Hi, we need a white toy camera quadcopter for the big toy brand we supply. They'll take about 100,000 a year, sell it under their own name and reopen the price with us every year. I want to start at or below 12 dollars ex works, so there is something left after the second round. It goes to beginners who fly it in the garden, so it must hold its height by itself and survive landing hard in grass. Whatever they break most, propellers and landing gear, they should be able to change at home with a small screwdriver at most.

It ships ready built, so keep it within 330 x 330 mm over the turning propellers and 155 mm tall standing on the floor. Ready to fly it should weigh under 150 g and still carry 10 g of stickers or whatever kids tape on. Plan on one 3.7 V rechargeable cell, about 15 W in flight and 0.08 hours in the air per charge. The cell has to come out without tools.

The camera sells it. It should look like a serious filming drone with a stabilised silver camera, at least 35 mm square from the front, that you can aim from level to at least 40 degrees down. Keep 10 mm between camera and floor at any angle. Use the camera parts we already buy: a lens module with a 7 mm barrel, 5 mm long, on an 8.5 mm square sensor, and a 30 x 22 mm WiFi board. The brand also sells clip-on rotor guards. Each one plugs in with two 2.2 mm pegs, 14.3 mm from the rotor's centre and 45 degrees either side of the line pointing straight out from the body. They'll make the hoops to suit our propellers, so just give them the seats.

# The design

**What has to be lifted, and for how long**

Flying at 15 W for 0.08 h takes 1.2 Wh. A 3.7 V, 500 mAh pouch cell holds 1.85 Wh, which leaves a reserve for voltage sag. It measures 43 x 25 x 8.5 mm and weighs 14 g. My mass budget is 110 g, but adding up the pieces gives nearer 126 g, so I size the hover for 126 g, or 0.31 N a rotor. The other load cases are full throttle on a sagging cell, a caught rotor, and a hard landing on skids or camera.

**1. Large, slow rotors inside a 330 mm square**

The shafts stand on a 160 mm square and the propellers are 135 mm across. That makes 160 + 135 = 295 mm overall, with 25 mm between discs. Ideal hover power falls as diameter grows: 65 mm propellers would need 135/65 = 2.1 times as much, which this cell cannot spare. Filling the whole 330 mm would save a little more power, but at the cost of longer arms and more shaft torque.

**2. A cheap motor that is too fast for its propeller**

The price aim points to brushed coreless motors, each switched by one transistor. Brushless motors would need a three-phase controller each. An 8.5 x 20 mm motor gives (1.4 - 0.12) A x 0.77 mN m/A = 0.99 mN m continuously. The propeller needs about 3.7 mN m in hover, so direct drive fails.

An 11-tooth pinion and a 67-tooth gear, module 0.4, give 6.09:1. At 90% efficiency the rotor gets 5.4 mN m continuously and 7.9 mN m at 2 A. Hover takes 1.0 A a motor, with the rotors at about 4,250 rpm.

**3. Gear centres that thin shells cannot hold**

Motor and rotor shaft stand 15.65 mm apart. Seats moulded into 0.7 mm shells would move with every knock. A separate carrier of glass-filled polypropylene therefore holds the motor and both bushes, and the shells clamp it at three screws. Glass-filled nylon would be stiffer when dry, but it swells with moisture and would shift the centres.

The 1.97 mm steel shaft runs in two 2 mm sintered bushes, 16.4 mm apart between their middles. Lift pulls the gear's hub against a steel washer under the lower bush. A sleeve drives the propeller by two flats, so the propeller's screw carries no torque. Ribs 6.8 mm deep beside the motor stiffen the mast. I estimate its first mode near 130 Hz, above the rotor's 93 turns a second.

**4. A body light enough to fly and tough enough to land**

Both shells are polypropylene, 0.7 mm thick. From the crown to an arm's end the melt runs at least 132 mm, or some 190 times the wall. ABS would need a thicker wall to fill that, and it is denser. The stiffness comes from shape: a 24.5 mm dome above the seam and closed arms 24 mm wide at their necks. Bevelled tabs align the seam and sixteen screws close it from below. Recesses in the pods take the guards' pegs. Holes of 2.2 mm would leave the pegs no clearance, so they are 2.3 mm wide, and three thin ribs in each reach in to a 2.1 mm circle and give way to the peg.

**5. Camera and cell both want the belly**

The cell belongs low and near the middle. A camera fixed under it would block the lid, and a drawer in the tail would cut away the ribs that support the switch. So the camera hangs on the battery door and swings away with it. Four clips hold the cell in its bay, so it stays put when the door opens. The camera's lead enters the body beside the hinge, where opening takes up no slack.

**6. A gimbal look without gimbal cost**

A tilt motor would add a drive, wiring and control. I use a friction hinge instead: half eyes on the two housing halves clamp a 2.6 mm axle. The camera weighs about 14 g and hangs 21.8 mm below the axle, so it asks for at most some 3 mN m. I expect about 75 mN m of friction when new. Stops set the range from level to 45 degrees. A hollow drum on the side gives the look of a gimbal motor.

**7. The pieces that break first**

Two skids replace four separate legs, and each runner ties its two legs together. They snap in on split pegs, one wide and one narrow, so they fit one way round only. Each propeller comes off with one screw.

**8. Power, leads and a caught rotor**

The 37 mm square flight board carries the gyro and a barometer for height hold. A slide switch feeds the controller, lights and camera and enables the motors' supply. The motors' leads run down beside the cans and along the arms to keyed sockets. Motors, lights, camera and switch each have their own kind of plug. At 4 x 2 A + 0.4 A = 8.4 A, the 9 A battery plug has little to spare, so the controller measures current and cuts the motors when a rotor is caught.

Should a transistor short while its rotor is caught, the controller can't help. The motor would draw 3.7 V / 0.55 ohm = 6.7 A, too little to trip a protection board that must pass 8.4 A, and could cause burns. So each motor has its own resettable fuse on the flight board, which holds 2 A and trips at 4 A. With the fuse's 0.05 ohm the fault still draws 3.7 V / 0.60 ohm = 6.2 A at first, enough to trip it. But copper gains resistance as it heats: near 170 °C the winding has about 0.87 ohm, and the current is down to 3.7 V / 0.92 ohm = 4 A. The fuse must trip before that. The fuses cost about 4% of the lift.

**Making 100,000 a year**

- Shells, skids, caps, gear covers and propellers: moulded polypropylene, coloured white in the mass. The shells part at their rims. The caps' vents lean 3 degrees where the mould halves shut on each other, which avoids slides.
- Carrier: moulded in PP-GF30, with the pins for motor seat and upper bush in one mould half so that their centres keep. The lower bush, beside the gears, is cored from the other half, so the halves must be keyed together to hold the gears' centres.
- Gears: acetal against a nylon pinion. The sleeve and the camera bracket are nylon too.
- Door and camera housing: ABS. The housing, drum and bezel are sprayed silver. The black insert is left bare.
- Light lenses: clear polycarbonate.
- Rotor shaft: cold headed, knurled, hardened and ground.
- Boards: etched and populated. The barometer's foam is die cut.
- Bought: motors, bushes, washers, cell, switch, plugs, fuses, camera modules and 33 screws.

**Putting it together**

1. Press the bushes into the carriers, the pinions on the motors and the gears on the shafts.
2. Push in the motors, insert each shaft from below with its washer, and press on its sleeve.
3. Fit lenses, light boards, switch and flight board to the lower shell, then the four drives and their caps.
4. Plug in the leads, close the upper shell, and fit the screws and gear covers from below.
5. Snap in the skids and screw on the propellers, like hands on the diagonals.
6. Build the camera round its bracket and drum, and slide it on the door.
7. Snap in the door, plug the lead into the camera, fit the cell, shut the door and test a short hover.

For service, the door gives the cell. The gear covers come off by two screws each.

**Check against the brief**

- Size: met, 295 x 295 mm over the discs and 140 mm tall.
- Mass under 150 g: to be weighed; 110 g budgeted, about 126 g by sum.
- 10 g extra: to be tested. I estimate 180 g of lift at 3.4 V against 136 g.
- About 15 W: to be tested. With slow pulses, motors and electronics would take 4.4 A x 3.7 V = 16.3 W. So the controller pulses the motors at 50 kHz, and their current runs on through the flyback diodes. In a winding of 10 µH it swings by 3 V x 5.7 µs / 10 µH = 1.7 A, less than twice its mean of 1.0 A, so it never stops. Hover then nears 4 x 2.65 V x 1.0 A + 1.5 W = 12.1 W, which leaves 2.9 W for losses in diodes and switching. The motor's inductance has still to be measured.
- 0.08 h: to be tested. Even with slow pulses it would use 4.4 A x 0.08 h = 0.35 Ah of 0.5 Ah.
- Height hold: to be tested in flight.
- Camera face: met, 40 mm square.
- Aim: met, level to 45 degrees down.
- Floor gap: met, 15 mm level and about 12 mm at the least, part way through the tilt.
- Camera modules: met in size, with a 7.12 mm hole for the barrel, an 8.6 mm pocket for the sensor and two bosses for the 30 x 22 mm board. The board's screw holes, drawn 25 mm apart, have still to be checked with the buyer.
- Guard pegs: to be tested. The pegs have 2.3 - 2.2 = 0.1 mm of play in their holes, and the ribs squeeze them by 2.2 - 2.1 = 0.1 mm. A trial with the guards must show that they push in by hand and still grip.
- Cell without tools: met, latch and clips give way to fingers.
- Propellers and skids at home: met for propellers, by one screw each. Skids have no screws, but the pull that frees their pegs isn't shown and has to be worked out.
- Hard landings in grass: to be tested, once the blow on skids, sockets and camera is worked out.
- 12 dollars: not costed, so still open until parts, moulds and labour are priced. Moulded parts, brushed motors and the hand-set tilt serve it.

Weak spots: two blades pass 142 times a second in hover, close to the mast's estimated mode, so vibration at the gyro needs testing. If it is too strong, the flight board needs soft mounts, which aren't in the model yet. The bushes are unsealed. The tilt friction will fade with use. A wear trial must show whether the bushes need shields and the eyes a tighter clamp.

A caught motor with a shorted transistor still heats until its fuse trips, and a trial must show that the fuse trips before the hot winding holds the current below 4 A, and that the motor can't burn anyone meanwhile. Otherwise the controller must be able to open the motors' main transistor, which now follows the switch alone. The fuses also trip at less current when warm, so full throttle has to be flown on a hot day.

Release waits for both of these trials, for the one with the guards, for hover power measured at 50 kHz, for the costing and for all other tests and sums left open above.

design.py (build123d, millimetres) builds the pieces and their assembly, and ends with product, the parts list, where each made piece names the folder of its shop programs. Its other words: bodies: what moves as one, the first standing still; joins: how the copies of a body hold; joints: a tree, each at 0 in the pose drawn; after: joints that move first; holds_by: the pair that keeps a setting, or hand, or load; stops: copies that meet at the end of a range; couples: gears, screws, belts and cables; cables: drawn only; order: each copy with the way it comes from, and how far; show: about six seconds of the product at work; limbs: a latch, tab or flap that bends as part of its piece; yearly: how many are made in a year; spec: the ratings, loads, sizes and flows of such a product; turn: leaves its place by turning; drives: what moves each axis; tools: tool points with their payload; balances: it walks, flies, swims or balances. Part 1 of 2:

FILE: design.py
"""Toy camera quadcopter: an X-shaped shell, four geared rotors, two skids and a tilting camera on the battery door."""

import functools
import math

from build123d import *


# Layout. Heights of the airframe count from the seam between the shells. Along an arm, x counts outward from the rotor shaft.
SEAM = 95
ROTOR_PITCH = 160
ARM = ROTOR_PITCH / math.sqrt(2)
ARM_ANGLES = (315, 225, 135, 45)  # front left, front right, rear right, rear left, as the drone sees them
SKIN = 0.7  # of shells and gear covers, in impact PP
WALL, STOUT_WALL = 0.95, 1  # of the camera, in ABS; the second where the melt turns a tight corner
RIB = 0.7
DRAFT = 0.6
SKIN_DRAFT = 1.5
SHUT_OFF = 3  # the lean of an edge beside which the halves of a mould shut on each other
COVE = WALL / 2  # in the inside corners of the camera's walls
UP, DOWN = 1, -1

# Hull
WAIST = 40
POD_R = 18
POD_AT = ARM + 1
REVEAL = 0.3
TAB_W, TAB_H, TAB_PLAY, TAB_LEAD = 2.1, 2.4, 0.2, 0.6  # tabs stand across the seam, inside the other shell's wall
TAB_FRAMES, POD_TAB_ANGLE = {DOWN: (0.6, 2.8, 6), UP: (1.6, 4.4)}, 55
FRAMES = [  # of half an arm, from the middle of the body: rim along, rim across, ridge along, fullness above, fullness below
    (WAIST / math.sqrt(2), WAIST / math.sqrt(2), 0, 2.6, 3.4),
    (36.6, 22.6, 12, 2.55, 3.3),
    (48, 18.1, 37, 2.5, 2.9),
    (62, 14.6, 58, 2.5, 2.7),
    (76, 12.6, 75, 2.6, 2.8),
    (87, 12, 87, 2.7, 3.4),
    (96, 13.4, 97, 2.8, 4.4),
    (105, 16.5, 106, 3, 5.6),
    (POD_AT, POD_R, POD_AT, 3, 6),
]
PROFILE = [  # distance from the middle, height of the ridge, depth of the keel
    (0, 24.5, 29.5),
    (18, 23.4, 29.3),
    (32, 21, 27.9),
    (48, 17.9, 23),
    (62, 15.3, 16.7),
    (76, 12.7, 11),
    (85, 10.7, 8.7),
    (93, 9.4, 7.7),
    (102, 10.6, 7.3),
    (110, 11.3, 7.3),
]

# Screws and their bosses
SCREW_D, PILOT_MOUTH_D, CLEAR_D, WELL_D, BOSS_D = 1.7, 1.45, 1.9, 3.6, 3.5  # their deep pilots narrow by their draft
SCREW_L, SHELL_SCREW_L, SHORT_SCREW_L, VIDEO_SCREW_L, POD_SCREW_L = 5, 7, 5, 4, 15
SMALL_SCREW_D, SMALL_PILOT_D, SMALL_CLEAR_D, SMALL_WELL_D, SMALL_BOSS_D = 1.4, 1.12, 1.6, 3.1, 3
TIP_SCREW = (16.3, 0)
NECK_SCREWS, NECK_SPIGOT_D = [(-24, 7), (-24, -7)], 2.8
ROOT_SCREW = (-67, 0)
ROOT_JOINT, ROOT_CUP = 7, 1.3  # the upper shell's root bosses stand in cups on the lower one's towers
NECK_SEAT, ROOT_SEAT, TIP_SEAT = -2.6, ROOT_JOINT - 1.1, -10.4
NECK_CORE, ROOT_CORE, POST_CORE = 7.6, 17.2, -27.7  # the pilots are cored down to the skin
BULKHEAD = -45.4

# Pod
GUARD_FLOOR, GUARD_NOSE_R, GUARD_POCKET_R, GUARD_PEG_R, GUARD_PEG_D, GUARD_ANGLE = 5.3, 13.5, 3.6, 14.3, 2.2, 45
GUARD_PLAY, GUARD_RIB_W = 0.1, 0.4  # of a peg in its hole, where three crush ribs squeeze it by as much
COVER = (15.3, 5.5, 18)  # radius round the gear, radius round the pinion, distance between them
COVER_TOP, COVER_BOTTOM = -9.3, -13.2
COVER_SCREW = (-21.3, 0)
COVER_VENTS, COVER_VENT_D, COVER_VENT_AT = 6, 7.5, 9.2
CAP = (4, 5.9, 16.1)
CAP_BOTTOM, CAP_SADDLE, CAP_TOP = 8, 17, 23.4
CAP_WALL, CAP_SEAT, CAP_LUG = 0.75, 13.6, 10.1
CAP_DRAFT, TOWER_D, CAP_SLOT_W, CAP_SLOT_Z = 1, 11.4, 2.2, 18

# Drive
MODULE, PINION_TEETH, GEAR_TEETH, SHIFT, BACKLASH = 0.4, 11, 67, 0.35, 0.06
CENTRES = MODULE * (PINION_TEETH + GEAR_TEETH) / 2 + 0.05
RATIO = GEAR_TEETH / PINION_TEETH
MOTOR_D, MOTOR_L, MOTOR_SHAFT_D, MOTOR_SHAFT_L = 8.5, 20, 1, 5.3  # 8520 coreless motor
PINION_L = 4.4
PINION_PRESS, MOTOR_PRESS = 0.05, 0.1  # over the knurl of the motor's shaft, and in the slit cup
BUSH_D, BUSH_BORE, BUSH_L = 4, 2, 2  # sintered bush 2 x 4 x 2
PLATE, CUP_H, TUBE_D, GIRDER_T = 1, 7, 5.6, 0.9
TUBE_BOTTOM, TUBE_TOP = -2, 16.2
BUSH_PROUD, END_PLAY, WASHER_T = 0.1, 0.2, 0.2  # the bushes are pressed to a gauge over both faces
GEAR_TOP = TUBE_BOTTOM - BUSH_PROUD - END_PLAY / 2 - WASHER_T
GEAR_HUB_L, GEAR_FACE, GEAR_RIM_Z, SPOKES, SPOKE_W = 3.6, 2, 1.1, 6, 1.6
GEAR_Z = GEAR_TOP - GEAR_HUB_L
SLEEVE_Z = TUBE_TOP + BUSH_PROUD + END_PLAY / 2
SHAFT_HEAD_D, SHAFT_HEAD_H, SHAFT_SEAT_D, JOURNAL_D, SHAFT_TIP_D = 3, 0.7, 2.1, 1.97, 1.8
SLEEVE_GRIP = 11  # the shaft's ground end lands on the floor of the sleeve's bore, which sets the end play
SHAFT_L = SLEEVE_Z + SLEEVE_GRIP - GEAR_Z
COLLAR_D, COLLAR_Z, COLLAR_BAND, NOSE_D = 5.2, 20, 1.6, 3.6
SPIGOT_D, SPIGOT_FLATS, SLEEVE_FLOOR = 4.3, 3.6, 2

# Propeller; heights count from the top of its hub
PROP_Z, PROP_R = 45, 67.5
HUB_L, HUB_TOP_D, HUB_FOOT_D = 20.3, 7.1, 6.3
HUB_SEAT, HUB_FLOOR = 2, 3.2
PROP_ANGLES = (27, 27, 22, 22)
CAMBER = 0.05
BLADE_ROOT = [  # radius, leading edge, trailing edge, their heights, thickness
    (1.8, 2.6, -2.6, -1, -1.4, 1.3),
    (6, 3.4, -4.8, -0.9, -2.9, 1.2),
    (12, 4.5, -10, -0.8, -5.5, 1),
    (18.5, 5.6, -15.8, -0.7, -8, 0.9),
]
BLADE = [
    BLADE_ROOT[-1],
    (35, 5.7, -13.1, -0.6, -6.5, 0.8),
    (52, 5.3, -10.1, -0.7, -4.7, 0.75),
    (68, 4.6, -7.3, -0.9, -3.2, 0.75),
]
TIP_CORNER = 5

# Arm lights
LIGHT_AT, LIGHT_Z, LIGHT_TILT = -35.6, -10.6, 16
LENS_L, LENS_W, LENS_DROP, LENS_WALL = 15, 7, 2.2, 1
FRAME_BELOW, FRAME_ABOVE = 0.6, 1.6
BEAD_L, BEAD_BITE, BEAD_LEAD, BEAD_LAND, BEAD_NOSE = 3, 0.3, 15, 0.1, 0.15  # the lens's beads spread their frame on a shallow ramp
BEAD_Z = -FRAME_BELOW - 0.3  # the frame dips as it spreads, and needs this room to spring in over the beads
LENS_TOP = FRAME_ABOVE + LENS_WALL
LENS_TOP_X = LENS_TOP * math.tan(math.radians(LIGHT_TILT))
LIGHT_BOARD, LIGHT_BOARD_R, LIGHT_PAD = (11, 6.6, 0.8), 1, (-3.6, 1.3)

# Skids
SOCKET_X, SOCKET_Y, SOCKET_Z = 41.8, 43, -27.5
SOCKET_RIB = (45, 1.2, 11, 16)  # blends a socket into the arm's flank: place across, width, reach, height
PEG_WIDTHS, PEG_T, PEG_GRIP, PEG_BARB = {1: 6.5, -1: 5.5}, 4, 5, 0.45  # a wide and a narrow peg, so a skid fits one way round only
LEG = [  # of one leg and half the runner: outward, fore and aft, height, width seen from the front, thickness
    (42.2, SOCKET_Y, SEAM + SOCKET_Z, 7.6, 4.2),
    (44.9, 43.6, 60, 6.6, 3.3),
    (47.4, 44.7, 52, 5.9, 2.9),
    (49.3, 46, 44, 5.4, 2.7),
    (50.6, 47.3, 36, 5.2, 2.6),
    (51.7, 48.5, 28, 5.2, 2.5),
    (52.6, 49.6, 20, 5.2, 2.5),
    (53.1, 50.2, 12.5, 5.2, 2.5),
    (53.4, 48.8, 6, 5.2, 2.5),
    (53.5, 44.4, 2, 5.2, 2.5),
    (53.5, 37.5, 1.3, 5, 2.5),
    (53.5, 29, 1.9, 5, 2.5),
    (53.4, 20, 3, 5, 2.8),
    (53.3, 10, 4.1, 5, 3.2),
    (53.3, 0, 4.5, 5, 3.3),
]

# Battery bay, door, board and switch
BELLY = -29.7
BAY_X, BAY_FRONT, BAY_REAR, BAY_TOP = 14.7, -23.8, 33, -17.9
BATTERY, BATTERY_Y = (25, 43, 8.5), 4.5  # 752540 pouch cell with its protection board
DOOR_T, CHEEK_T, DOOR_GAP, DOOR_OPEN, DOOR_PAD = 0.95, 1.5, 0.2, 90, 1.35
BATTERY_Z, BATTERY_PLAY = BELLY + DOOR_T + DOOR_PAD, 0.25
CLIP_X, CLIP_W, CLIP_BITE = 10, 2.8, 0.55  # four fingers in the bay hold the cell by its ends
STRAPS, STRAP_W = (-10, 7.5), 5
BAY_WINDOWS, BAY_SILL = [(-6.5, 4), (19.5, 30)], -26.5  # the side walls are cut down, for air and lightness
TAIL_ANGLE, TAIL_L, TAIL_X, STOP_TOP = 55, 12, 12.7, -17
HINGE_Y, HINGE_Z, HINGE_PIN_D, PIN_WAY, HINGE_BITE = -20, -26.3, 3, 0.9, 1.5
TAIL_FLAT = HINGE_Y - 9.8  # on the tails' tips, which swing free inside the body: one takes the gate
LATCH_W, LATCH_T, LATCH_Y, LATCH_TOP, LATCH_BITE, SILL, SILL_H = 10, 1.2, 26.8, -19, 0.9, 1.2, 1.5
LATCH_KNEE = BELLY + SILL_H + 0.35  # above its barb the latch narrows toward the fold
TONGUE_W, TONGUE_L, TONGUE_RIB = 10, 6.5, 1.15  # the ribbed catch for the camera's bracket; 4 N lifts it
HOOKS, HOOK_X, HOOK_GAP, HOOK_T = [(-12.6, -8), (-0.7, 3.9)], (9.1, 10.3, 12.4), 1.5, 1.1
BOARD, BOARD_T, BOARD_R, BOARD_Z, BOARD_HOLES = 37, 0.8, 3, -13, 16.2
PLUG_PITCH, PLUG_H, PLUG_ROW, PLUG_SPREAD = 1.25, 5.7, 15.6, 8.5
LIGHT_PITCH, LIGHT_SPREAD = 1.5, 8.6  # the lights' sockets are JST ZH, which takes no motor's plug
CAMERA_POLES, SWITCH_POLES = 3, 4  # the switch takes the outer two of four, so no other lead fits its socket
BATTERY_PLUG, BATTERY_PLUG_Y = (16, 6, 4), 14.5  # it hangs on its leads and is stowed on the cell
PIGTAIL_AT, PIGTAIL_PITCH = (0, 16.4), 5
BAROMETER, FOAM, AERIAL = (8, -1), (5, 5, 3), (0, -16)
FUSE, FUSE_AT = (1.6, 3.2, 1), (12, 8.5)  # size 1206; one lies inboard of each motor's socket
SWITCH, SWITCH_Y, SWITCH_THROW, SWITCH_SLOT = (8.6, 4, 3.7), WAIST - 3.1, 2, 1.2  # SS-12 slide switch
SWITCH_BACK, SWITCH_LIP, SWITCH_LIP_T = SWITCH_Y - SWITCH[1] / 2 - 0.1, 2.2, 0.9  # the side ribs turn in behind the switch and take a finger's push on its knob
LEAD_AT, LEAD_GRIP, LEAD_HOLE_D = (18.6, -20.5), 1.2, 5.4  # a keyhole beside the hinge: the camera's plug passes its eye, its slot grips the lead

# Camera. Its pieces have x to the right, y up and z along the line of sight, from the seam of the housing.
CAMERA_AT = (4, -1.5, 35)
CAMERA_W, CAMERA_R, CAMERA_FRONT = 40, 4, 17
CAMERA_BACK = 18.4
CAMERA_SCREWS, CAMERA_SEAT = [(-12.5, 16.6), (5.5, 16.6), (14.5, -14.5)], -1.8  # two stand right under the tilt eyes
TILT_Y, TILT_RANGE, AXLE_D, EYE_R, EYE_X = 21.8, 45, 2.6, 2.3, (7.15, 9.85)
TILT_SQUEEZE = 0.15  # the front's half eyes are this much too shallow, so the housing's screws clamp them on the axle
DRUM_D, DRUM_L, DRUM_CAP_D, DRUM_CAP_L = 31, 12, 29.8, 3.4
BEZEL_FOOT_D, BEZEL_D, BEZEL_BORE, BEZEL_L, BEZEL_SEAT_D = 34, 29.8, 25.4, 9, 30.4
BEZEL_LIP = BEZEL_L - STOUT_WALL
MODULE_D, MODULE_Z, BARREL_L, SENSOR_W, SENSOR_L = 7, 22, 5, 8.5, 3.5
KEY_W, KEY_PLAY = 2, 0.05  # sensor in insert, insert in bezel, bezel in housing
GATE_FLAT = BEZEL_BORE / 2 + 0.3  # on the insert's flange, behind the bezel's lip: the gate's stub stands clear of the bezel
VIDEO_BOARD, VIDEO_BOARD_Z, VIDEO_PLUG = (30, 22, 0.8), -13.5, (3, 5.5)
VIDEO_SCREWS = [(-12.5, 0), (12.5, 0)]
CAMERA_VENTS = [(0, -15, 18), (0, -12.2, 18), (0, -6, 16), (0, -2.8, 16), (0, 0.4, 16), (0, 11.2, 18), (-3.5, 14, 10)]  # x, y and length: air rises past both faces of the video board
BRACKET_W, BRACKET_FRONT, BRACKET_REAR, BRACKET_FLOOR, BRACKET_WALL = 29, 12.5, -6.4, 2.4, 0.95
FOOT_L, TOE_W = 9.5, 13.8  # the middle knuckle's toe stops the camera level
BRACKET_TOP = SEAM + BELLY - 0.1 - CAMERA_AT[2] - TILT_Y

STANDING = (Align.CENTER, Align.CENTER, Align.MIN)
CUT = Mode.SUBTRACT
PODS = [Rot(0, 0, angle) * Pos(ARM, 0, 0) for angle in ARM_ANGLES]
LIGHT, LIGHT_SEAT = Pos(LIGHT_AT, 0, LIGHT_Z), Rot(0, -LIGHT_TILT, 0)
SOCKETS = [(Rot(0, 0, turn) * Pos(SOCKET_X, end * SOCKET_Y, SOCKET_Z), width) for turn in (0, 180) for end, width in PEG_WIDTHS.items()]
POSTS = [(x * BOARD_HOLES, y * BOARD_HOLES) for x in (1, -1) for y in (1, -1)]


def slope(degrees):
    return math.tan(math.radians(degrees))


def about(middle, width):
    return middle - width / 2, middle + width / 2


# Outlines and features that many pieces use


def rectangle(x, y, radius=0):
    with BuildSketch() as outline, Locations((sum(x) / 2, sum(y) / 2)):
        size = abs(x[1] - x[0]), abs(y[1] - y[0])
        RectangleRounded(*size, radius) if radius else Rectangle(*size)
    return outline.sketch


def polygon(*points):
    with BuildSketch() as outline:
        with BuildLine():
            Polyline(*points, close=True)
        make_face()
    return outline.sketch


def narrowed(width, rise):
    """What is left of a width, rise further on, between two edges that lean by the shut-off angle."""
    return width - 2 * rise * slope(SHUT_OFF)


def oblong(length, width, at=(0, 0), turn=0):
    with BuildSketch() as outline, Locations(at):
        SlotOverall(length, width, rotation=turn)
    return outline.sketch


def teardrop(outer, inner, between, grow=0):
    """Two circles and their tangents: one on the rotor shaft, one further inboard."""
    outer, inner = outer + grow, inner + grow
    c = (inner - outer) / between
    s = math.sqrt(1 - c * c)
    with BuildSketch() as outline:
        with BuildLine():
            end = ThreePointArc((outer * c, -outer * s), (outer, 0), (outer * c, outer * s))
            tail = ThreePointArc((inner * c - between, inner * s), (-inner - between, 0), (inner * c - between, -inner * s))
            Line(end @ 1, tail @ 0)
            Line(tail @ 1, end @ 0)
        make_face()
    return outline.sketch


def prism(outline, start, end, draft=0, mode=Mode.ADD, plane=Plane.XY):
    """An extrusion that has its outline at start, and narrows toward end by its draft."""
    extrude(plane.offset(start) * outline, amount=abs(end - start), dir=plane.z_dir * math.copysign(1, end - start), taper=draft, mode=mode)


def block(x, y, z, draft=0, mode=Mode.ADD):
    prism(rectangle(x, y), *z, draft, mode)


def pillar(d, start, end, draft=0, mode=Mode.ADD, at=((0, 0),)):
    """Round posts or cored holes along z, d across at start, that widen toward end by their draft."""
    height = abs(end - start)
    radii = (d / 2, d / 2 + height * slope(draft))[:: 1 if end > start else -1]
    with Locations(*[(x, y, min(start, end)) for x, y in at]):
        Cone(*radii, height, align=STANDING, mode=mode) if draft else Cylinder(d / 2, height, align=STANDING, mode=mode)


def turned(*points, mode=Mode.ADD):
    """A body of revolution about z through points (radius, height)."""
    revolve(Plane.XZ * polygon(*points), Axis.Z, mode=mode)


def lead_in(d, z, way, at=((0, 0),), size=0.3):
    """A chamfer in the mouth of a hole that opens at z toward way."""
    pillar(d - 0.2, z - way * (size + 0.1), z + way * 0.05, 45, CUT, at)


def spline(points):
    return Edge.make_spline(points, parameters=list(range(len(points))))


# The hull: half an arm is lofted through frames, mirrored, closed by a revolved pod and repeated four times


@functools.cache
def hull_lines():
    numbers = list(range(len(FRAMES)))
    level = [(1, 0, 0)] * 2
    plan = Edge.make_spline([f[:3] for f in FRAMES], [(6, -6, 2.5), (9, 0, 8)], parameters=numbers, scale=False)
    fullness = Edge.make_spline([(k, *f[3:]) for k, f in zip(numbers, FRAMES)], level, parameters=numbers, scale=False)
    heights = Edge.make_spline(PROFILE, level, parameters=[row[0] for row in PROFILE], scale=False)
    return [line.geom_adaptor() for line in (plan, fullness, heights)]


def hull_point(side, frame, angle):
    """The point of a frame's superellipse that lies at angle, from 0 at the rim to a right angle at the ridge."""
    plan, fullness, heights = hull_lines()
    column = 1 if side == UP else 2
    along, across, ridge = plan.Value(frame).Coord()
    power = fullness.Value(frame).Coord()[column]

    def height(x, y):
        return heights.Value(min(math.hypot(x, y), PROFILE[-1][0])).Coord()[column] - REVEAL / 2

    size = (abs(math.cos(angle)) ** power + abs(math.sin(angle)) ** power) ** (1 / power)
    out, rise = math.cos(angle) / size, math.sin(angle) / size
    out *= 1 - slope(SKIN_DRAFT) * rise * height(along, across) / math.hypot(along - ridge, across)
    x, y = ridge + (along - ridge) * out, across * out
    return Vector(x, y, side * (REVEAL / 2 + rise * height(x, y)))


def skin_point(side, frame, angle, depth):
    """The point that lies depth under the outer face."""
    step = 0.001
    lengthwise = hull_point(side, frame + step, angle) - hull_point(side, frame - step, angle)
    upward = hull_point(side, frame, angle + step) - hull_point(side, frame, angle - step)
    x, y, z = hull_point(side, frame, angle) - upward.cross(lengthwise).normalized() * side * depth
    if frame == 0:
        x = y = (x + y) / 2
    return Vector(POD_AT if frame == len(FRAMES) - 1 else x, y, z)


def frame_points(side, frame, depth, foot):
    """A frame from the height foot up to the ridge."""
    start = 0.1 * (side * foot - REVEAL / 2) / (abs(hull_point(side, frame, 0.1).Z) - REVEAL / 2)
    first, *middle, last = [skin_point(side, frame, start + (math.pi / 2 - start) * k / 12, depth) for k in range(13)]
    return [Vector(first.X, first.Y, foot), *middle, Vector(last.X if frame else 0, 0, last.Z)]


def hull_faces(section):
    frames = [section(k / 4) for k in range(4 * len(FRAMES) - 3)]
    flank = list(Shell.make_loft(frames).faces())
    pod = [Face.revolve(edge, -180, Axis((POD_AT, 0, 0), (0, 0, 1))) for edge in frames[-1].edges()]
    arm = flank + [face.mirror(Plane.XZ) for face in flank] + pod
    return [face.rotate(Axis.Z, angle) for angle in ARM_ANGLES for face in arm]


@functools.cache
def skin(side):
    """The bare wall of one shell. The upper one's rim lands on a step of the lower one's, which leaves the reveal."""

    def section(frame):
        outer, inner = (frame_points(side, frame, depth, side * REVEAL / 2) for depth in (0, SKIN))
        rim, across, rise = outer[0], inner[0] - outer[0], Vector(0, 0, REVEAL)
        step = [rim + across * 0.3, rim + across * 0.35 + rise, inner[0] + rise] if side == DOWN else []
        edge = [rim, *step, inner[0]]
        return Wire([spline(outer[::-1]), *[Edge.make_line(a, b) for a, b in zip(edge, edge[1:])], spline(inner)])

    return Solid(Shell(hull_faces(section)))


@functools.cache
def hull(side, depth=SKIN / 2):
    """One half of the hull as a solid, depth under its outer face: ribs and bosses are trimmed to it."""
    foot = side * REVEAL / 2
    faces = hull_faces(lambda frame: Wire([spline(frame_points(side, frame, depth, foot))]))
    rim = [edge for face in faces for edge in face.edges() if abs(edge.center().Z - foot) < 1e-4]
    return Solid(Shell([*faces, Face(Wire(rim))]))


def arm_hull(side):
    return hull(side).moved(PODS[0].inverse())


# Shells


def tab_places(side):
    """Along an arm: points of the rim, with x toward the inside."""

    def place(frame, hand):
        rim, inside = (Vector(p.X - ARM, hand * p.Y) for p in (skin_point(side, frame, 0, depth) for depth in (0, SKIN)))
        return Plane(rim, inside - rim, (0, 0, 1)).location

    pod = [Pos(POD_AT - ARM, 0) * Rot(0, 0, hand * POD_TAB_ANGLE) * Pos(POD_R, 0) * Rot(0, 0, 180) for hand in (1, -1)]
    return [place(frame, hand) for frame in TAB_FRAMES[side] for hand in (1, -1)] + (pod if side == DOWN else [])


def seam_tabs(side):
    """The ribs that carry a shell's tabs, before they are trimmed to the hull, and the tabs, whose bevels lead the other shell on."""
    face, land = SKIN + TAB_PLAY, -side * REVEAL / 2
    with BuildPart(mode=Mode.PRIVATE) as rib:
        block((-1, TAB_W), about(0, RIB), (0, side * 22), -0.5)
    with BuildPart(mode=Mode.PRIVATE) as tab:
        outline = [(SKIN / 2, -0.5), (SKIN / 2, land), (face, land), (face + 0.02, 1), (face + TAB_LEAD, TAB_H), (TAB_W - 0.05, TAB_H), (TAB_W, -0.5)]
        prism(polygon(*[(x, -side * z) for x, z in outline]), -RIB / 2, RIB / 2, plane=Plane.XZ)
    return [[place * piece.part for place in tab_places(side)] for piece in (rib, tab)]


def guard_seat(grow):
    """The recess in a pod's shoulder that takes a rotor guard: two pockets with a round nose between them."""
    with BuildSketch() as outline:
        Polygon((0, 0), (25, -25 * slope(GUARD_ANGLE)), (25, 25 * slope(GUARD_ANGLE)), align=None)
        Circle(GUARD_NOSE_R - grow, mode=CUT)
        with PolarLocations(GUARD_PEG_R + 6, 2, -GUARD_ANGLE, 4 * GUARD_ANGLE):
            SlotCenterToCenter(12, 2 * (GUARD_POCKET_R + grow))
    return outline.sketch


def make_upper_shell():
    pegs = [(GUARD_PEG_R * math.cos(math.radians(GUARD_ANGLE)), side * GUARD_PEG_R * math.sin(math.radians(GUARD_ANGLE))) for side in (1, -1)]
    floor, above = GUARD_FLOOR - SKIN, PROFILE[0][1] + 1
    tab_ribs, tabs = seam_tabs(UP)
    with BuildPart() as fittings:
        loft([Pos(0, 0, floor) * guard_seat(SKIN), Pos(0, 0, 13) * guard_seat(SKIN + 0.1)])
        pillar(GUARD_PEG_D + GUARD_PLAY + 2 * RIB, floor - 1.5, floor + 0.1, at=pegs)
        pillar(SMALL_BOSS_D, 0, floor + 0.1, DRAFT, at=[TIP_SCREW])
        block((TIP_SCREW[0], 22), about(0, 2.8), (floor + 0.1, 1.2), DRAFT)
        pillar(SMALL_BOSS_D - 0.2, 0, above, DRAFT, at=NECK_SCREWS)
        pillar(SMALL_BOSS_D - 0.2, ROOT_JOINT, above, DRAFT, at=[ROOT_SCREW])
        bosses = fittings.part
        add(tab_ribs)
        add(arm_hull(UP), mode=Mode.INTERSECT)
        add([bosses & Solid.make_box(120, 30, 1, Plane((-90, -15, -0.7))), *tabs])
    with BuildPart() as openings:
        loft([Pos(0, 0, GUARD_FLOOR) * guard_seat(0), Pos(0, 0, 13) * guard_seat(0.1)])
        pillar(GUARD_PEG_D + GUARD_PLAY, 0, GUARD_FLOOR + 1, at=pegs)
        with Locations(*pegs), PolarLocations((GUARD_PEG_D - GUARD_PLAY) / 2 + 0.5, 3):
            Box(1, GUARD_RIB_W, 2 * (GUARD_FLOOR - 0.4), mode=CUT)  # leaves the crush ribs, short of the hole's mouth
        pillar(SMALL_PILOT_D, -1, GUARD_FLOOR + 1, at=[TIP_SCREW])
        pillar(SMALL_PILOT_D, -1, NECK_CORE, at=NECK_SCREWS)
        pillar(SMALL_PILOT_D, -1, ROOT_CORE, at=[ROOT_SCREW])
        prism(teardrop(*CAP, 0.15), 6, 13)
    with BuildPart() as switch_ribs:
        for side in (1, -1):
            block(about(side * 3, RIB), (SWITCH_Y - 1.5, WAIST + 2), (SWITCH[2] / 2 + 0.12, above), -DRAFT)
        add(hull(UP), mode=Mode.INTERSECT)
    with BuildPart() as shell:
        add([skin(UP), switch_ribs.part, *[pod * fittings.part for pod in PODS]])
        with Locations(*PODS):
            add(openings.part, mode=CUT)
        block(about(0, SWITCH_THROW + 2.2), (WAIST - 2, WAIST + 2), (-1, SWITCH_SLOT), mode=CUT)
    return shell.part


def light_slab(low, high):
    """All that lies between two planes parallel to an arm light's seat."""
    return LIGHT_SEAT * Solid.make_box(100, 100, high - low, Plane((-50, -50, low)))


def socket_cone(inset, start):
    """A skid socket from the height start above its foot: it leans inward as it rises into the arm."""

    def ring(z):
        with BuildSketch(Plane.XY.offset(z)) as outline, Locations((-0.22 * z, 0)):
            Ellipse(4.9 + 0.42 * z - 1.1 * inset, 3.6 + 0.13 * z - inset)
        return outline.sketch

    with BuildPart() as cone:
        loft([ring(start), ring(16 + inset)])
    return cone.part


def socket_hollow(inset, width):
    """The room in a skid socket: all above the peg's seat, and a pocket beside the seat."""
    pocket = socket_cone(inset, 1.6 + inset) & Solid.make_box(20, 20, PEG_GRIP + 1, Plane((-20.3 - width / 2 - inset, -10, 0)))
    return [socket_cone(inset, PEG_GRIP - SKIN + inset), pocket]


def cell_clips():
    """Fingers that hang from the bay's end walls. The cell is pressed in past their beads, and stays when the door opens."""
    clips = []
    for way, wall in ((-1, BAY_FRONT), (1, BAY_REAR)):
        end = BATTERY_Y + way * BATTERY[1] / 2
        finger = [(BATTERY_PLAY, 0.85), (-CLIP_BITE, 0.05), (-CLIP_BITE, -0.15), (BATTERY_PLAY, -1.15), (BATTERY_PLAY + 0.8, -1.15)]
        with BuildPart(mode=Mode.PRIVATE) as clip:
            top = [(end + way * (BATTERY_PLAY + out), BAY_TOP) for out in (1, 0.1)]
            prism(polygon(*[(end + way * out, BATTERY_Z + z) for out, z in finger], *top), *about(0, CLIP_W), plane=Plane.YZ)
            block(about(0, RIB + 0.1), (end + way * (BATTERY_PLAY + 0.5), wall + way * 0.3), (BAY_TOP, BAY_TOP - 2.5))
        clips += [Pos(side * CLIP_X, 0) * clip.part for side in (1, -1)]
    return clips


def bay_room(grow=0):
    return rectangle((-BAY_X - grow, BAY_X + grow), (BAY_FRONT - grow, BAY_REAR + grow), 0.5 + grow)


def cheek_outline(opened=0):
    """A side of the door: deep at the hinge, with a tail that swings up and lands on a stop in the bay."""
    swing, length = HINGE_Z - BELLY, LATCH_Y - HINGE_Y + 1
    tail = [(Rot(0, 0, TAIL_ANGLE) * Pos(at)).position for at in ((1.5, 8.5), (1.5, TAIL_L), (-0.7, TAIL_L), (-2.5, 7.4))]
    with BuildSketch() as outline:
        with BuildLine():
            nose = CenterArc((0, 0), swing, 195, 75)
            Polyline(nose @ 1, (length, -swing), (length, -1.4), (4, 5.2), *tail, nose @ 0)
        make_face()
    return Pos(HINGE_Y, HINGE_Z) * Rot(0, 0, -opened) * outline.sketch


def make_lower_shell():
    keel, tower, cradle = BELLY - 1, SMALL_WELL_D + 2 * SKIN, BAY_X + PIN_WAY
    tab_ribs, tabs = seam_tabs(DOWN)
    with BuildPart() as root_tower:
        pillar(tower, ROOT_JOINT + ROOT_CUP, keel, 0.5, at=[ROOT_SCREW])
    with BuildPart() as fittings:
        prism(oblong(8, SMALL_BOSS_D + 0.2, (TIP_SCREW[0] + 3.9 - SMALL_BOSS_D / 2, 0)), -PLATE, -9, -0.5)
        pillar(tower, -PLATE, -9, DRAFT, at=NECK_SCREWS)
        add(root_tower.part)
        block(about(ROOT_SCREW[0], RIB), (-21, 21), (-19.5, keel), -DRAFT)
        block(about(BULKHEAD, RIB), (-16, 16), (-5, -16), -DRAFT)
        block(about(BULKHEAD, RIB), about(0, 9), (-2, -5.1))
        block(about(BULKHEAD, 3), about(0, 5), (-5, 0), -5, CUT)
        add(tab_ribs)
        add(arm_hull(DOWN), mode=Mode.INTERSECT)
        add([root_tower.part & Solid.make_box(20, 20, 20, Plane((ROOT_SCREW[0] - 10, -10, -REVEAL))), *tabs])
    with BuildPart() as gear_well:
        prism(teardrop(*COVER), COVER_TOP, -2, -DRAFT)
        pillar(4.6, COVER_TOP, -2, DRAFT, at=[TIP_SCREW])
        add(arm_hull(DOWN), mode=CUT)
    with BuildPart() as light_frame:
        prism(oblong(LENS_L + 2 * SKIN, LENS_W + 2 * SKIN), -10, 10)
        add(light_slab(-FRAME_BELOW, FRAME_ABOVE), mode=Mode.INTERSECT)
    with BuildPart() as openings:
        prism(teardrop(*COVER, -SKIN - 0.1), -11, -3)
        pillar(SMALL_BOSS_D - 0.1, -12, -2, mode=CUT, at=[COVER_SCREW])
        block((TIP_SCREW[0] - 2.1, 20), (-2.1, 2.1), (-12, -2), mode=CUT)
        pillar(SMALL_PILOT_D, -11, -3, at=[COVER_SCREW])
        prism(oblong(LENS_L, LENS_W, (LIGHT_AT, 0)), -20, -3)
        pillar(SMALL_CLEAR_D, -11, ROOT_JOINT + 1, at=[TIP_SCREW, *NECK_SCREWS, ROOT_SCREW])
        pillar(SMALL_WELL_D, NECK_SEAT, -11, DRAFT, at=NECK_SCREWS)
        pillar(SMALL_WELL_D, ROOT_SEAT, keel, 0.5, at=[ROOT_SCREW])
        pillar(NECK_SPIGOT_D + 0.15, -PLATE - 0.7, 1, at=NECK_SCREWS)
        pillar(SMALL_BOSS_D, ROOT_JOINT, ROOT_JOINT + ROOT_CUP + 0.1, 12, at=[ROOT_SCREW])
    with BuildPart() as cover_boss:
        pillar(SMALL_BOSS_D, TIP_SEAT + SHORT_SCREW_L, COVER_TOP, DRAFT, at=[COVER_SCREW])
    with BuildPart() as sockets:
        x, width, reach, height = SOCKET_RIB
        for side in (1, -1):
            for end in (1, -1):
                blend = polygon(*[(end * (SOCKET_Y + y), SOCKET_Z + z) for y, z in ((2, 2), (reach, height), (reach, height + 2), (2, height + 2))])
                prism(blend, *about(side * x, width), plane=Plane.YZ)
        add([place * socket_cone(0, 0) for place, _ in SOCKETS])
        add(hull(DOWN), mode=CUT)
    socket_rooms = []
    for place, width in SOCKETS:
        with BuildPart() as socket_room:
            add(socket_hollow(SKIN, width))
            prism(rectangle(about(0, width + 0.1), about(0, PEG_T + 0.1), 0.8), PEG_GRIP + 0.1, -1, -DRAFT)
        socket_rooms.append(place * socket_room.part)
    with BuildPart() as inner_fittings:
        pillar(BOSS_D, BOARD_Z, keel, 0.5, at=POSTS)
        side_rib, back, brim = (SWITCH[0] + 0.25 + RIB) / 2, SWITCH_BACK - SWITCH_LIP_T, -0.5
        for side in (1, 0, -1):
            block(about(side * side_rib, RIB), (back, WAIST + 2), (brim, keel), -0.5)
        for side in (1, -1):
            block((side * (side_rib - SWITCH_LIP), side * side_rib), (back, SWITCH_BACK), (brim, keel), -0.5)
        block(about(0, 2 * side_rib + RIB + 0.4), (BAY_REAR + SKIN / 2, back), (BAY_TOP, keel), -0.5)  # ties ribs and lips to the bay's end wall
        block(about(0, SWITCH[0] + 0.2), (SWITCH_BACK, WAIST + 2), (-SWITCH[2] / 2, 1), mode=CUT)
        add(hull(DOWN), mode=Mode.INTERSECT)
    with BuildPart() as bay:
        loft([Pos(0, 0, z) * bay_room(SKIN + grow) for z, grow in ((BELLY, 0.1), (BAY_TOP, -0.05))])
        for side in (1, -1):
            block((side * BAY_X, side * (cradle + HINGE_BITE + 0.1)), (HINGE_Y - HINGE_PIN_D / 2 - 1.1, -BOARD_HOLES - 1), (BELLY, HINGE_Z + 1.4))
            block((side * TAIL_X, side * (BAY_X + SKIN + 0.2)), about(STRAPS[0], STRAP_W - 0.4), (STOP_TOP, BAY_TOP - SKIN + 0.1))
    with BuildPart() as bay_opening:
        loft([Pos(0, 0, z) * bay_room(grow) for z, grow in ((BELLY - 1, 0.01), (STOP_TOP + 0.5, -0.12))])
        for y in STRAPS:
            block((-16, 16), about(y, STRAP_W), (BAY_TOP - SKIN, BAY_TOP + 2), mode=CUT)
        block(about(0, LATCH_W + 2), (BAY_REAR - SILL, BAY_REAR + 1), (keel - 1, BELLY + SILL_H), mode=CUT)
        guide = BATTERY[0] / 2 + BATTERY_PLAY
        for side in (1, -1):
            block((side * (BAY_X - 1.8), side * (BAY_X + 1.3)), (BAY_REAR - 1, BAY_REAR + 1), (BELLY + DOOR_T, BAY_TOP + 2), -DRAFT, CUT)
            centring_rib = polygon(*[(side * x, BAY_TOP + z) for x, z in ((guide - 0.05, 0), (guide, -3.8), (BAY_X + 0.5, -6.2), (BAY_X + 0.5, 0))])
            prism(centring_rib, *about(-BOARD_HOLES, RIB), mode=CUT, plane=Plane.XZ)
        bearing = HINGE_PIN_D / 2 + 0.1
        for side in (1, -1):
            prism(cheek_outline(DOOR_OPEN), side * (TAIL_X - 0.5), side * (BAY_X - 0.15), plane=Plane.YZ)
            block((side * TAIL_X, side * (BAY_X - 0.05)), (BAY_FRONT - 1.5, BAY_FRONT + 0.6), (HINGE_Z - 0.9, BAY_TOP + 1), -0.5)
            pin_way = [(TAIL_X, keel), (cradle + 2.1, keel), (cradle, BELLY + 1.1), (cradle, HINGE_Z + bearing), (TAIL_X, HINGE_Z + bearing)]
            prism(polygon(*[(side * x, z) for x, z in pin_way]), *about(-HINGE_Y, 2 * bearing), plane=Plane.XZ)
            prism(oblong(3 * bearing, 2 * bearing, (HINGE_Y, HINGE_Z + bearing / 2), 90), side * (cradle - 0.05), side * (cradle + HINGE_BITE + 0.25), plane=Plane.YZ)
        for span in BAY_WINDOWS:
            block(about(0, 2 * BAY_X + 3), span, (BAY_SILL, BAY_TOP + 1), -2)
        pillar(PILOT_MOUTH_D, BOARD_Z, POST_CORE, -0.5, at=POSTS)
        pillar(LEAD_HOLE_D, keel, -24, at=[(LEAD_AT[0] + 4.5, LEAD_AT[1])])
        prism(oblong(4 + LEAD_GRIP, LEAD_GRIP, (LEAD_AT[0] + 2, LEAD_AT[1])), keel, -24)
        block(about(0, SWITCH_THROW + 2.2), (WAIST - 2, WAIST + 2), (-SWITCH_SLOT, 2))
    with BuildPart() as shell:
        add([skin(DOWN), sockets.part, inner_fittings.part])
        with Locations(*PODS):
            add([fittings.part, gear_well.part])
            add([LIGHT * light_frame.part, cover_boss.part])
        add(bay.part)
        add([bay_opening.part, *[pod * openings.part for pod in PODS], *socket_rooms], mode=CUT)
        add(cell_clips())
    return shell.part


def make_battery_door():
    """A lid under the cell. It turns on two pins on spring cheeks, which the cell keeps from springing in again,
    shuts with a folded latch, and carries the camera bracket on four hooks."""
    half, top, rear = BAY_X - DOOR_GAP, BELLY + DOOR_T, BAY_REAR - DOOR_GAP
    arm, swing, barb = half - CHEEK_T, HINGE_Z - BELLY, BAY_REAR - SILL + LATCH_BITE
    catch, leg = BELLY + SILL_H + 0.15, BAY_REAR - SILL - DOOR_GAP
    ridge = CAMERA_AT[1] - BRACKET_REAR + 0.2
    with BuildPart() as door:
        block((-half, half), (HINGE_Y, rear), (BELLY, top))
        fillet(door.edges().filter_by(Axis.Z).group_by(Axis.Y)[-1], 0.8)
        with BuildSketch(Plane.YZ) as nose:
            with Locations((HINGE_Y, HINGE_Z)):
                Circle(swing)
                Circle(swing - DOOR_T, mode=CUT)
            add(rectangle((HINGE_Y - swing, HINGE_Y), (BELLY, HINGE_Z - 0.8)), mode=Mode.INTERSECT)
        extrude(amount=HOOK_X[1], both=True)
        for side in (1, -1):
            with BuildPart(mode=Mode.PRIVATE) as cheek:
                prism(cheek_outline(), side * arm, side * half, plane=Plane.YZ)
                plan = [(half, -40), (half, 40), (half - DOOR_T - 0.1, 40), (half - DOOR_T - 0.1, HOOKS[1][1] + 4), (arm, HOOKS[1][0]), (arm, -40)]
                lean = (STOP_TOP - BELLY) * slope(0.5)
                loft([Pos(0, 0, z) * polygon(*[(side * (x - inset if x == half else x + inset), y) for x, y in plan]) for z, inset in ((BELLY, 0), (STOP_TOP, lean))], mode=Mode.INTERSECT)
            add(cheek.part)
            with BuildPart(mode=Mode.PRIVATE) as pin:
                pillar(HINGE_PIN_D, half - CHEEK_T / 2, BAY_X + PIN_WAY + HINGE_BITE)
                chamfer(pin.edges().sort_by(Axis.Z)[-1], 0.3)
            add(Pos(0, HINGE_Y, HINGE_Z) * Rot(0, 90 * side, 0) * pin.part)
            block((side * HOOK_X[1], side * arm), (HINGE_Y, HOOKS[0][1] + 0.2), (BELLY - 1, top + 1), mode=CUT)
            block((side * HOOK_X[1], side * arm), (HOOKS[1][0] - 0.2, HOOKS[1][1] + 0.2), (BELLY - 1, top + 1), mode=CUT)
            stem, neck, tip = (side * x for x in HOOK_X)
            block((stem, neck), (HOOKS[0][0], HOOKS[1][1]), (BELLY, BELLY - HOOK_GAP - HOOK_T))
            for span in HOOKS:
                block((neck, tip), span, (BELLY - HOOK_GAP, BELLY - HOOK_GAP - HOOK_T))
            block(about(side * (TONGUE_W / 2 + 2), DOOR_T), (HOOKS[0][0], rear - 1.5), (top, BATTERY_Z))
        block((-BAY_X, BAY_X), (TAIL_FLAT, TAIL_FLAT - 2), (BELLY, STOP_TOP), mode=CUT)
        block(about(0, LATCH_W + 2.4), (LATCH_Y + LATCH_T, rear + 1), (BELLY - 1, top + 1), mode=CUT)
        fold, inner, outer = LATCH_TOP - LATCH_T, LATCH_Y + LATCH_T, leg - LATCH_T
        latch = polygon(
            (LATCH_Y - 0.1, BELLY), (LATCH_Y + 0.05, LATCH_TOP - 1), (LATCH_Y + 0.8, LATCH_TOP), (leg - 1.2, LATCH_TOP), (leg - 0.35, LATCH_TOP - 1),
            (leg, catch + 2.6), (barb, catch + 0.4), (barb, catch), (leg, catch), (leg - 0.05, BELLY - 2), (outer, BELLY - 2),
            (outer - 0.3, fold - 0.4), (outer - 0.7, fold), (inner + 0.5, fold), (inner + 0.1, fold - 0.4), (inner, BELLY),
        )
        flanks = [(LATCH_W / 2, BELLY - 3), (LATCH_W / 2, LATCH_KNEE), (narrowed(LATCH_W, -LATCH_KNEE) / 2, 0)]
        with BuildPart():
            prism(latch, -LATCH_W, LATCH_W, plane=Plane.YZ)
            prism(polygon(*flanks, *[(-x, z) for x, z in flanks[::-1]]), -BAY_REAR, 0, mode=Mode.INTERSECT, plane=Plane.XZ)
        block(about(0, TONGUE_W + 4), (LATCH_Y, inner), (top, BATTERY_Z))
        with BuildSketch(Plane.XY.offset(BELLY - 1)) as slit:
            add(rectangle(about(0, TONGUE_W + 2), (ridge - TONGUE_L, ridge + 4.5)))
            add(rectangle(about(0, TONGUE_W), (ridge - TONGUE_L - 1, ridge + 3.5)), mode=CUT)
        extrude(amount=DOOR_T + 2, mode=CUT)
        root = ridge - TONGUE_L
        for side in (1, -1):
            prism(polygon((root - 9, top), (root - 2, top + TONGUE_RIB), (root + 1.5, top + TONGUE_RIB), (ridge, top)), *about(side * TONGUE_W / 4, DOOR_T), plane=Plane.YZ)
        block(about(0, TONGUE_W + 4), (root - 0.2, root - 0.2 - DOOR_T), (top, top + TONGUE_RIB))
        ramp = polygon((ridge, BELLY), (ridge, BELLY - 0.8), (ridge + 0.6, BELLY - 0.8), (ridge + 3.2, BELLY))
        prism(ramp, *about(0, TONGUE_W - 2), plane=Plane.YZ)
        nose_y = CAMERA_AT[1] - BRACKET_FRONT
        block(about(0, 9.6), (nose_y, nose_y + 1), (BELLY, BELLY - 4.2), DRAFT)
        block(about(0, 2.4), (nose_y - 1, nose_y + 2), (BELLY - 2.6, BELLY - 5), mode=CUT)
    return door.part


def skid_sections():
    """The planes along a skid, from one peg to the other, with the size of its oval section."""
    rows = [(x - SOCKET_X, way * y, z - LEG[0][2], *size) for way, half in ((-1, LEG), (1, LEG[-2::-1])) for x, y, z, *size in half]
    sections = []
    for k, (x, y, z, width, thickness) in enumerate(rows):
        before, after = rows[max(k - 1, 0)], rows[min(k + 1, len(rows) - 1)]
        way = (0, after[1] - before[1], after[2] - before[2]) if 0 < k < len(rows) - 1 else (0, 0, 1 if k else -1)
        sections.append((Plane((x, y, z), (1, 0, 0), way), width, thickness))
    return sections


def make_skid():
    """Two bowed legs and their runner. Each leg ends in a split peg that snaps into a socket and pulls out over its ramp."""
    half = PEG_T / 2
    barb = [(half, PEG_GRIP + 0.05), (half + PEG_BARB, PEG_GRIP + 0.45), (half + PEG_BARB, PEG_GRIP + 0.7), (half - 0.5, PEG_GRIP + 2.2)]
    with BuildPart() as skid:
        for plane, width, thickness in skid_sections():
            with BuildSketch(plane):
                Ellipse(width / 2, thickness / 2)
        loft()
        for end, width in PEG_WIDTHS.items():
            with BuildPart(mode=Mode.PRIVATE) as peg:
                prism(polygon(*barb, *[(-y, z) for y, z in barb[::-1]]), -1.8, 1.8, plane=Plane.YZ)
                prism(rectangle(about(0, width), about(0, PEG_T), 0.8), 0, PEG_GRIP + 0.05)
                prism(oblong(10, 1.7, (0, 5.6), 90), -4, 4, mode=CUT, plane=Plane.YZ)
            add(Pos(0, end * SOCKET_Y) * peg.part)
    return skid.part


def make_light_lens():
    """A clear cup that hangs by two tabs in its frame; a bead on each side snaps under the frame."""
    length, width = LENS_L - 0.25, LENS_W - 0.25
    crest, land, nose = LENS_W / 2 + BEAD_BITE, BEAD_Z - BEAD_LAND, BEAD_NOSE - LENS_DROP
    toe = crest - (land - nose) * slope(BEAD_LEAD)
    with BuildPart() as room:
        prism(oblong(length - 2 * LENS_WALL, width - 2 * LENS_WALL), 6, -6, DRAFT)
        add(light_slab(LENS_WALL - LENS_DROP, LENS_TOP + 0.5), mode=Mode.INTERSECT)
        fillet(room.faces().filter_by(GeomType.PLANE).sort_by(Axis.Z)[0].edges(), 0.5)
    with BuildPart() as tabs:
        block(about(0, LENS_L + 2.2), about(0, 3), (-2, 6), DRAFT)
        add(light_slab(FRAME_ABOVE, LENS_TOP), mode=Mode.INTERSECT)
    with BuildPart() as beads:
        bead = [(crest, BEAD_Z), (crest, land), (toe, nose), (toe - BEAD_NOSE, -LENS_DROP)]
        prism(polygon(*bead, *[(-y, z) for y, z in bead[::-1]]), -BEAD_L, BEAD_L, plane=Plane(LIGHT_SEAT * Plane.YZ.location))
        block(about(0, BEAD_L), about(0, 2 * LENS_W), (0, -2 * LENS_DROP), DRAFT, Mode.INTERSECT)
    with BuildPart() as lens:
        prism(oblong(LENS_L - 0.08, LENS_W - 0.08), -5, 6, DRAFT)
        add(light_slab(-LENS_DROP, LENS_TOP), mode=Mode.INTERSECT)
        fillet(lens.faces().filter_by(GeomType.PLANE).sort_by(Axis.Z)[0].edges(), 1.3)
        add([tabs.part, beads.part])
        add(room.part, mode=CUT)
    return lens.part


# Rotor drive


def make_motor_carrier():
    """Holds the motor and the two bushes at the gears' centre distance, and is clamped between the shells.
    Its deep girders keep the mast's first mode near 130 Hz; the rotor hovers at 70 turns a second and reaches 93."""
    motor, tail, cup = [(-CENTRES, 0)], NECK_SCREWS[0], MOTOR_D / 2 + 0.8
    course = [(0, 2.35), (-CENTRES, cup - GIRDER_T / 2), (tail[0] + 2, tail[1] - 0.9)]
    with BuildPart() as girders:  # from the tube past the cup to the neck screws
        prism(polygon(*[(x, y + GIRDER_T / 2) for x, y in course], *[(x, y - GIRDER_T / 2) for x, y in course[::-1]]), 0, CUP_H - 0.2, 0.5)
        prism(polygon((-CENTRES, CUP_H), (tail[0], 1.5), (tail[0], CUP_H)), -10, 10, mode=CUT, plane=Plane.XZ)
        mirror(about=Plane.XZ)
    with BuildPart() as carrier:
        with BuildSketch(Plane.XY.offset(-PLATE)):
            add(teardrop(3.1, cup + 0.3, CENTRES))
            add(Pos(TIP_SCREW) * teardrop(1.75, 1.8, TIP_SCREW[0]))
            add(oblong(2 * tail[1] + 4, 4, (tail[0], 0), 90))
            add(polygon((tail[0], -tail[1] - 0.6), (-CENTRES, -cup - 0.2), (-CENTRES, cup + 0.2), (tail[0], tail[1] + 0.6)))
            add(rectangle((tail[0] - 3, tail[0] + 0.6), about(0, 2 * tail[1] - 4.4), 1), mode=CUT)
            add(rectangle((tail[0] - 2, tail[0] + 1), about(0, 2.5)))  # takes the gate
        extrude(amount=PLATE)
        add(girders.part)
        pillar(NECK_SPIGOT_D, -PLATE, -PLATE - 0.6, at=NECK_SCREWS)
        turned((0, TUBE_BOTTOM), (TUBE_D / 2, TUBE_BOTTOM), (TUBE_D / 2 + 0.1, 0), (TUBE_D / 2 - 0.05, TUBE_TOP - 0.2), (TUBE_D / 2 - 0.2, TUBE_TOP), (0, TUBE_TOP))
        pillar(2 * cup, CUP_H, 0, DRAFT, at=motor)
        block((-4, 0), about(0, 1.1), (0, CAP_SEAT), DRAFT)
        prism(polygon((0, 0), (TIP_SCREW[0] - 3, 0), (0, 4)), *about(0, GIRDER_T - 0.1), plane=Plane.XZ)
        pillar(MOTOR_D - MOTOR_PRESS, 0, CUP_H + 1, mode=CUT, at=motor)
        lead_in(MOTOR_D - MOTOR_PRESS, CUP_H, UP, motor)
        pillar(6, -2, 1, mode=CUT, at=motor)
        block((-CENTRES - 6, -CENTRES), about(0, 2.2), (0.5, CUP_H + 1), -2, CUT)
        pillar(3.35, TUBE_BOTTOM, TUBE_TOP, 0.5, CUT)
        for mouth, way in ((TUBE_BOTTOM, DOWN), (TUBE_TOP, UP)):
            pillar(BUSH_D - 0.04, mouth, mouth - way * (BUSH_L - BUSH_PROUD), mode=CUT)
            lead_in(BUSH_D - 0.04, mouth, way, size=0.15)
        pillar(SMALL_CLEAR_D, -3, 1, mode=CUT, at=[TIP_SCREW, *NECK_SCREWS])
    return carrier.part


def cap_vents():
    foot, reach, inner = CAP_SLOT_W / 2, CAP_TOP - CAP_SLOT_Z, TOWER_D / 2 - CAP_WALL - 0.5
    slot = Pos(0, CAP_SLOT_Z + foot) * Rot(0, 0, -90) * teardrop(foot, foot + reach * slope(SHUT_OFF), reach)
    with BuildPart() as vent:  # each slot widens upward by the shut-off angle
        prism(slot, inner, TOWER_D / 2 + 1, plane=Plane.YZ)
        prism(polygon((inner, CAP_TOP), (inner, CAP_SLOT_Z - reach), (inner + 2 * reach * slope(SHUT_OFF), CAP_SLOT_Z - reach)), -CAP_SLOT_W, CAP_SLOT_W, mode=CUT, plane=Plane.XZ)
    return [Pos(-CAP[2], 0) * place * vent.part for place in PolarLocations(0, 4, 45).local_locations]

def make_motor_cap():
    """A saddle that slides over the shaft tube and a vented tower over the motor. Two lugs under the shell keep it on, and two ribs keep the motor down."""
    tower, roof, bore = [(-CAP[2], 0)], CAP_SADDLE - CAP_WALL, TUBE_D + 0.05
    with BuildPart() as cap:
        prism(teardrop(*CAP), CAP_BOTTOM, CAP_SADDLE, CAP_DRAFT)
        pillar(TOWER_D, CAP_SADDLE, CAP_TOP, -CAP_DRAFT, at=tower)
        fillet(cap.edges().group_by(Axis.Z)[-1], 0.8)
        block(about(-6, 3), about(0, 11.8), (CAP_BOTTOM, CAP_LUG), DRAFT)
        prism(teardrop(*CAP, -CAP_WALL), CAP_BOTTOM, roof, CAP_DRAFT, CUT)
        pillar(TOWER_D - 2 * CAP_WALL + 0.02, roof - 0.1, CAP_TOP - CAP_WALL, -CAP_DRAFT, CUT, tower)
        for side in (1, -1):
            block(about(-CENTRES, CAP_WALL), (side * 2.6, side * 5.2), (MOTOR_L + 0.1, CAP_TOP - CAP_WALL + 0.1))
        pillar(bore + 2 * CAP_WALL, CAP_SEAT, roof)
        pillar(bore, CAP_SEAT - 1, CAP_SADDLE + 1, mode=CUT)
        lead_in(bore, CAP_SEAT, DOWN, size=0.2)
        add(cap_vents(), mode=CUT)
    return cap.part


def make_gear_cover():
    """A vented, ribbed dish under the gears, held by a screw of its own inboard and by the pod's screw outboard."""
    screws, floor, reach = [TIP_SCREW, COVER_SCREW], COVER_BOTTOM + SKIN, COVER[0] + 2
    with BuildPart() as ribs:  # between the vents, highest in the middle, where a knock bends the floor most
        with BuildSketch() as star, PolarLocations(0, COVER_VENTS // 2, 180 / COVER_VENTS, 180):
            Rectangle(2 * reach + 1, RIB + 0.06)
        prism(star.sketch, floor - 0.1, COVER_TOP + 1, 0.5)
        turned((0, COVER_BOTTOM), (reach, COVER_BOTTOM), (reach, floor + 0.3), (COVER_VENT_AT, floor + 1.6), (4, floor + 2.2), (0, floor + 2.2), mode=Mode.INTERSECT)
    with BuildPart() as room:
        prism(teardrop(*COVER, -SKIN), COVER_TOP, floor, 3)
        fillet(room.edges().group_by(Axis.Z)[0], 0.7)
        add(ribs.part, mode=CUT)
    with BuildPart() as cover:
        prism(teardrop(*COVER), COVER_TOP, COVER_BOTTOM, 3)
        fillet(cover.edges().group_by(Axis.Z)[0], 1.5)
        add(room.part, mode=CUT)
        pillar(WELL_D + 1.5, COVER_BOTTOM, COVER_TOP, DRAFT, at=screws)
        pillar(WELL_D, TIP_SEAT, COVER_BOTTOM - 1, mode=CUT, at=screws)
        block((TIP_SCREW[0], 22), about(0, 2.4), (TIP_SEAT, COVER_BOTTOM - 1), mode=CUT)
        pillar(SMALL_CLEAR_D, COVER_BOTTOM, 0, mode=CUT, at=screws)
        with Locations((0, 0, COVER_BOTTOM)), PolarLocations(COVER_VENT_AT, COVER_VENTS):
            Cylinder(COVER_VENT_D / 2, 4, mode=CUT)
        pillar(4, floor + 1, COVER_BOTTOM - 1, mode=CUT, at=[(-CENTRES, 0)])  # lets air to the motor
    return cover.part


def gear_outline(teeth, shift):
    """Involute teeth of 20 degrees; the first lies on the x axis."""
    pitch, pressure = MODULE * teeth / 2, math.radians(20)
    base, tip, root = pitch * math.cos(pressure), pitch + MODULE * (0.95 + shift), pitch - MODULE * (1.25 - shift)
    half = (MODULE * (math.pi / 2 + 2 * shift * math.tan(pressure)) - BACKLASH / 2) / (2 * pitch) + math.tan(pressure) - pressure
    start = max(base, root)
    radii = [start + (tip - start) * k / 4 for k in range(5)]
    flank = [(r, half - math.tan(math.acos(base / r)) + math.acos(base / r)) for r in radii]

    def point(r, angle):
        return Vector(r * math.cos(angle), r * math.sin(angle))

    edges, step = [], 2 * math.pi / teeth
    for k in range(teeth):
        rising, falling = ([point(r, k * step + way * angle) for r, angle in flank] for way in (-1, 1))
        edges += [Edge.make_spline(rising), Edge.make_three_point_arc(rising[-1], point(tip, k * step), falling[-1]), Edge.make_spline(falling[::-1])]
        edges.append(Edge.make_three_point_arc(falling[0], point(root, (k + 0.5) * step), point(start, (k + 1) * step - flank[0][1])))
    return Face(Wire(edges))


def make_main_gear():
    rim, web = MODULE * GEAR_TEETH / 2 - 1.7, about(GEAR_RIM_Z + GEAR_FACE / 2, 0.8)
    with BuildSketch() as windows:
        Circle(rim - 0.3)
        Circle(3, mode=CUT)
        with PolarLocations(0, SPOKES // 2, angular_range=180):
            Rectangle(2 * rim, SPOKE_W, mode=CUT)
        fillet(windows.vertices(), 0.6)
    with BuildPart() as gear:
        prism(gear_outline(GEAR_TEETH, -SHIFT), GEAR_RIM_Z, GEAR_RIM_Z + GEAR_FACE)
        pillar(2 * rim, web[0], 0, 3, CUT)
        pillar(2 * rim, web[1], GEAR_HUB_L, 3, CUT)
        pillar(4, 0, GEAR_HUB_L)
        pillar(4.7, 0, web[0] + 0.1)  # takes the gate, clear of the shaft's head and the thrust face
        prism(windows.sketch, 0, GEAR_HUB_L, mode=CUT)
        pillar(SHAFT_SEAT_D - 0.07, 0, GEAR_HUB_L, mode=CUT)
        lead_in(SHAFT_SEAT_D - 0.07, 0, DOWN, size=0.2)
    return gear.part


def make_pinion():
    with BuildPart() as pinion:
        prism(gear_outline(PINION_TEETH, SHIFT), 0, PINION_L)
        pillar(MOTOR_SHAFT_D - PINION_PRESS, 0, PINION_L, mode=CUT)
        lead_in(MOTOR_SHAFT_D - PINION_PRESS, PINION_L, UP)
    return pinion.part


def shaft_profile(stock=0):
    """Head, knurled gear seat, journal and knurled tip; stock is left on the journal and on the end for grinding."""
    step, journal, tip, end = SLEEVE_Z - GEAR_Z - 0.5, JOURNAL_D / 2 + stock, SHAFT_TIP_D / 2, SHAFT_L + 3 * stock
    head = [(0, -SHAFT_HEAD_H), (SHAFT_HEAD_D / 2 - 0.25, -SHAFT_HEAD_H), (SHAFT_HEAD_D / 2, 0.25 - SHAFT_HEAD_H), (SHAFT_HEAD_D / 2, 0)]
    seat = [(SHAFT_SEAT_D / 2, 0), (SHAFT_SEAT_D / 2, GEAR_HUB_L - 0.5), (journal, GEAR_HUB_L - 0.3)]
    return [*head, *seat, (journal, step - 0.15), (tip, step), (tip, SHAFT_L - 0.3), (tip - 0.12, end), (0, end)]


def make_rotor_shaft():
    with BuildPart() as shaft:
        turned(*shaft_profile())
    return shaft.part


def drive_flats(play):
    with BuildSketch() as outline:
        Circle(SPIGOT_D / 2 + play)
        Rectangle(2 * SPIGOT_D, SPIGOT_FLATS + 2 * play, mode=Mode.INTERSECT)
    return outline.sketch


def make_shaft_sleeve():
    """Pressed on the shaft until its floor lands; its two flats drive the propeller, and its top takes the propeller's screw, which carries no torque."""
    collar, hub, top = COLLAR_Z - SLEEVE_Z, PROP_Z - HUB_L - SLEEVE_Z, PROP_Z - HUB_FLOOR - SLEEVE_Z
    with BuildPart() as sleeve:
        pillar(NOSE_D, 0, collar, DRAFT)
        pillar(COLLAR_D - 0.4, hub - 0.1, collar, -DRAFT)
        pillar(COLLAR_D, hub - 0.1, hub - COLLAR_BAND)
        prism(drive_flats(0), hub - 0.1, top, 0.5)
        pillar(SHAFT_TIP_D - 0.05, 0, SLEEVE_GRIP, mode=CUT)
        lead_in(SHAFT_TIP_D - 0.05, 0, DOWN)
        pillar(SMALL_PILOT_D, SLEEVE_GRIP + SLEEVE_FLOOR, top, mode=CUT)
    return sleeve.part


def mean_line(row):
    """Seven points of a blade's cambered mean line, from the leading edge to the trailing edge."""
    r, lead, trail, high, low, _ = row
    return [Vector(r, lead + (trail - lead) * k / 6, high + (low - high) * k / 6 + CAMBER * (lead - trail) * k * (6 - k) / 9) for k in range(7)]


def blade_section(row):
    shares = (0.8, 0.98, 1, 1, 1, 0.98, 0.85)
    upper, lower = ([p + Vector(0, 0, way * row[-1] * share / 2) for p, share in zip(mean_line(row), shares)] for way in (1, -1))
    return Face(Wire([spline(upper), Edge.make_line(upper[-1], lower[-1]), spline(lower[::-1]), Edge.make_line(lower[0], upper[0])]))
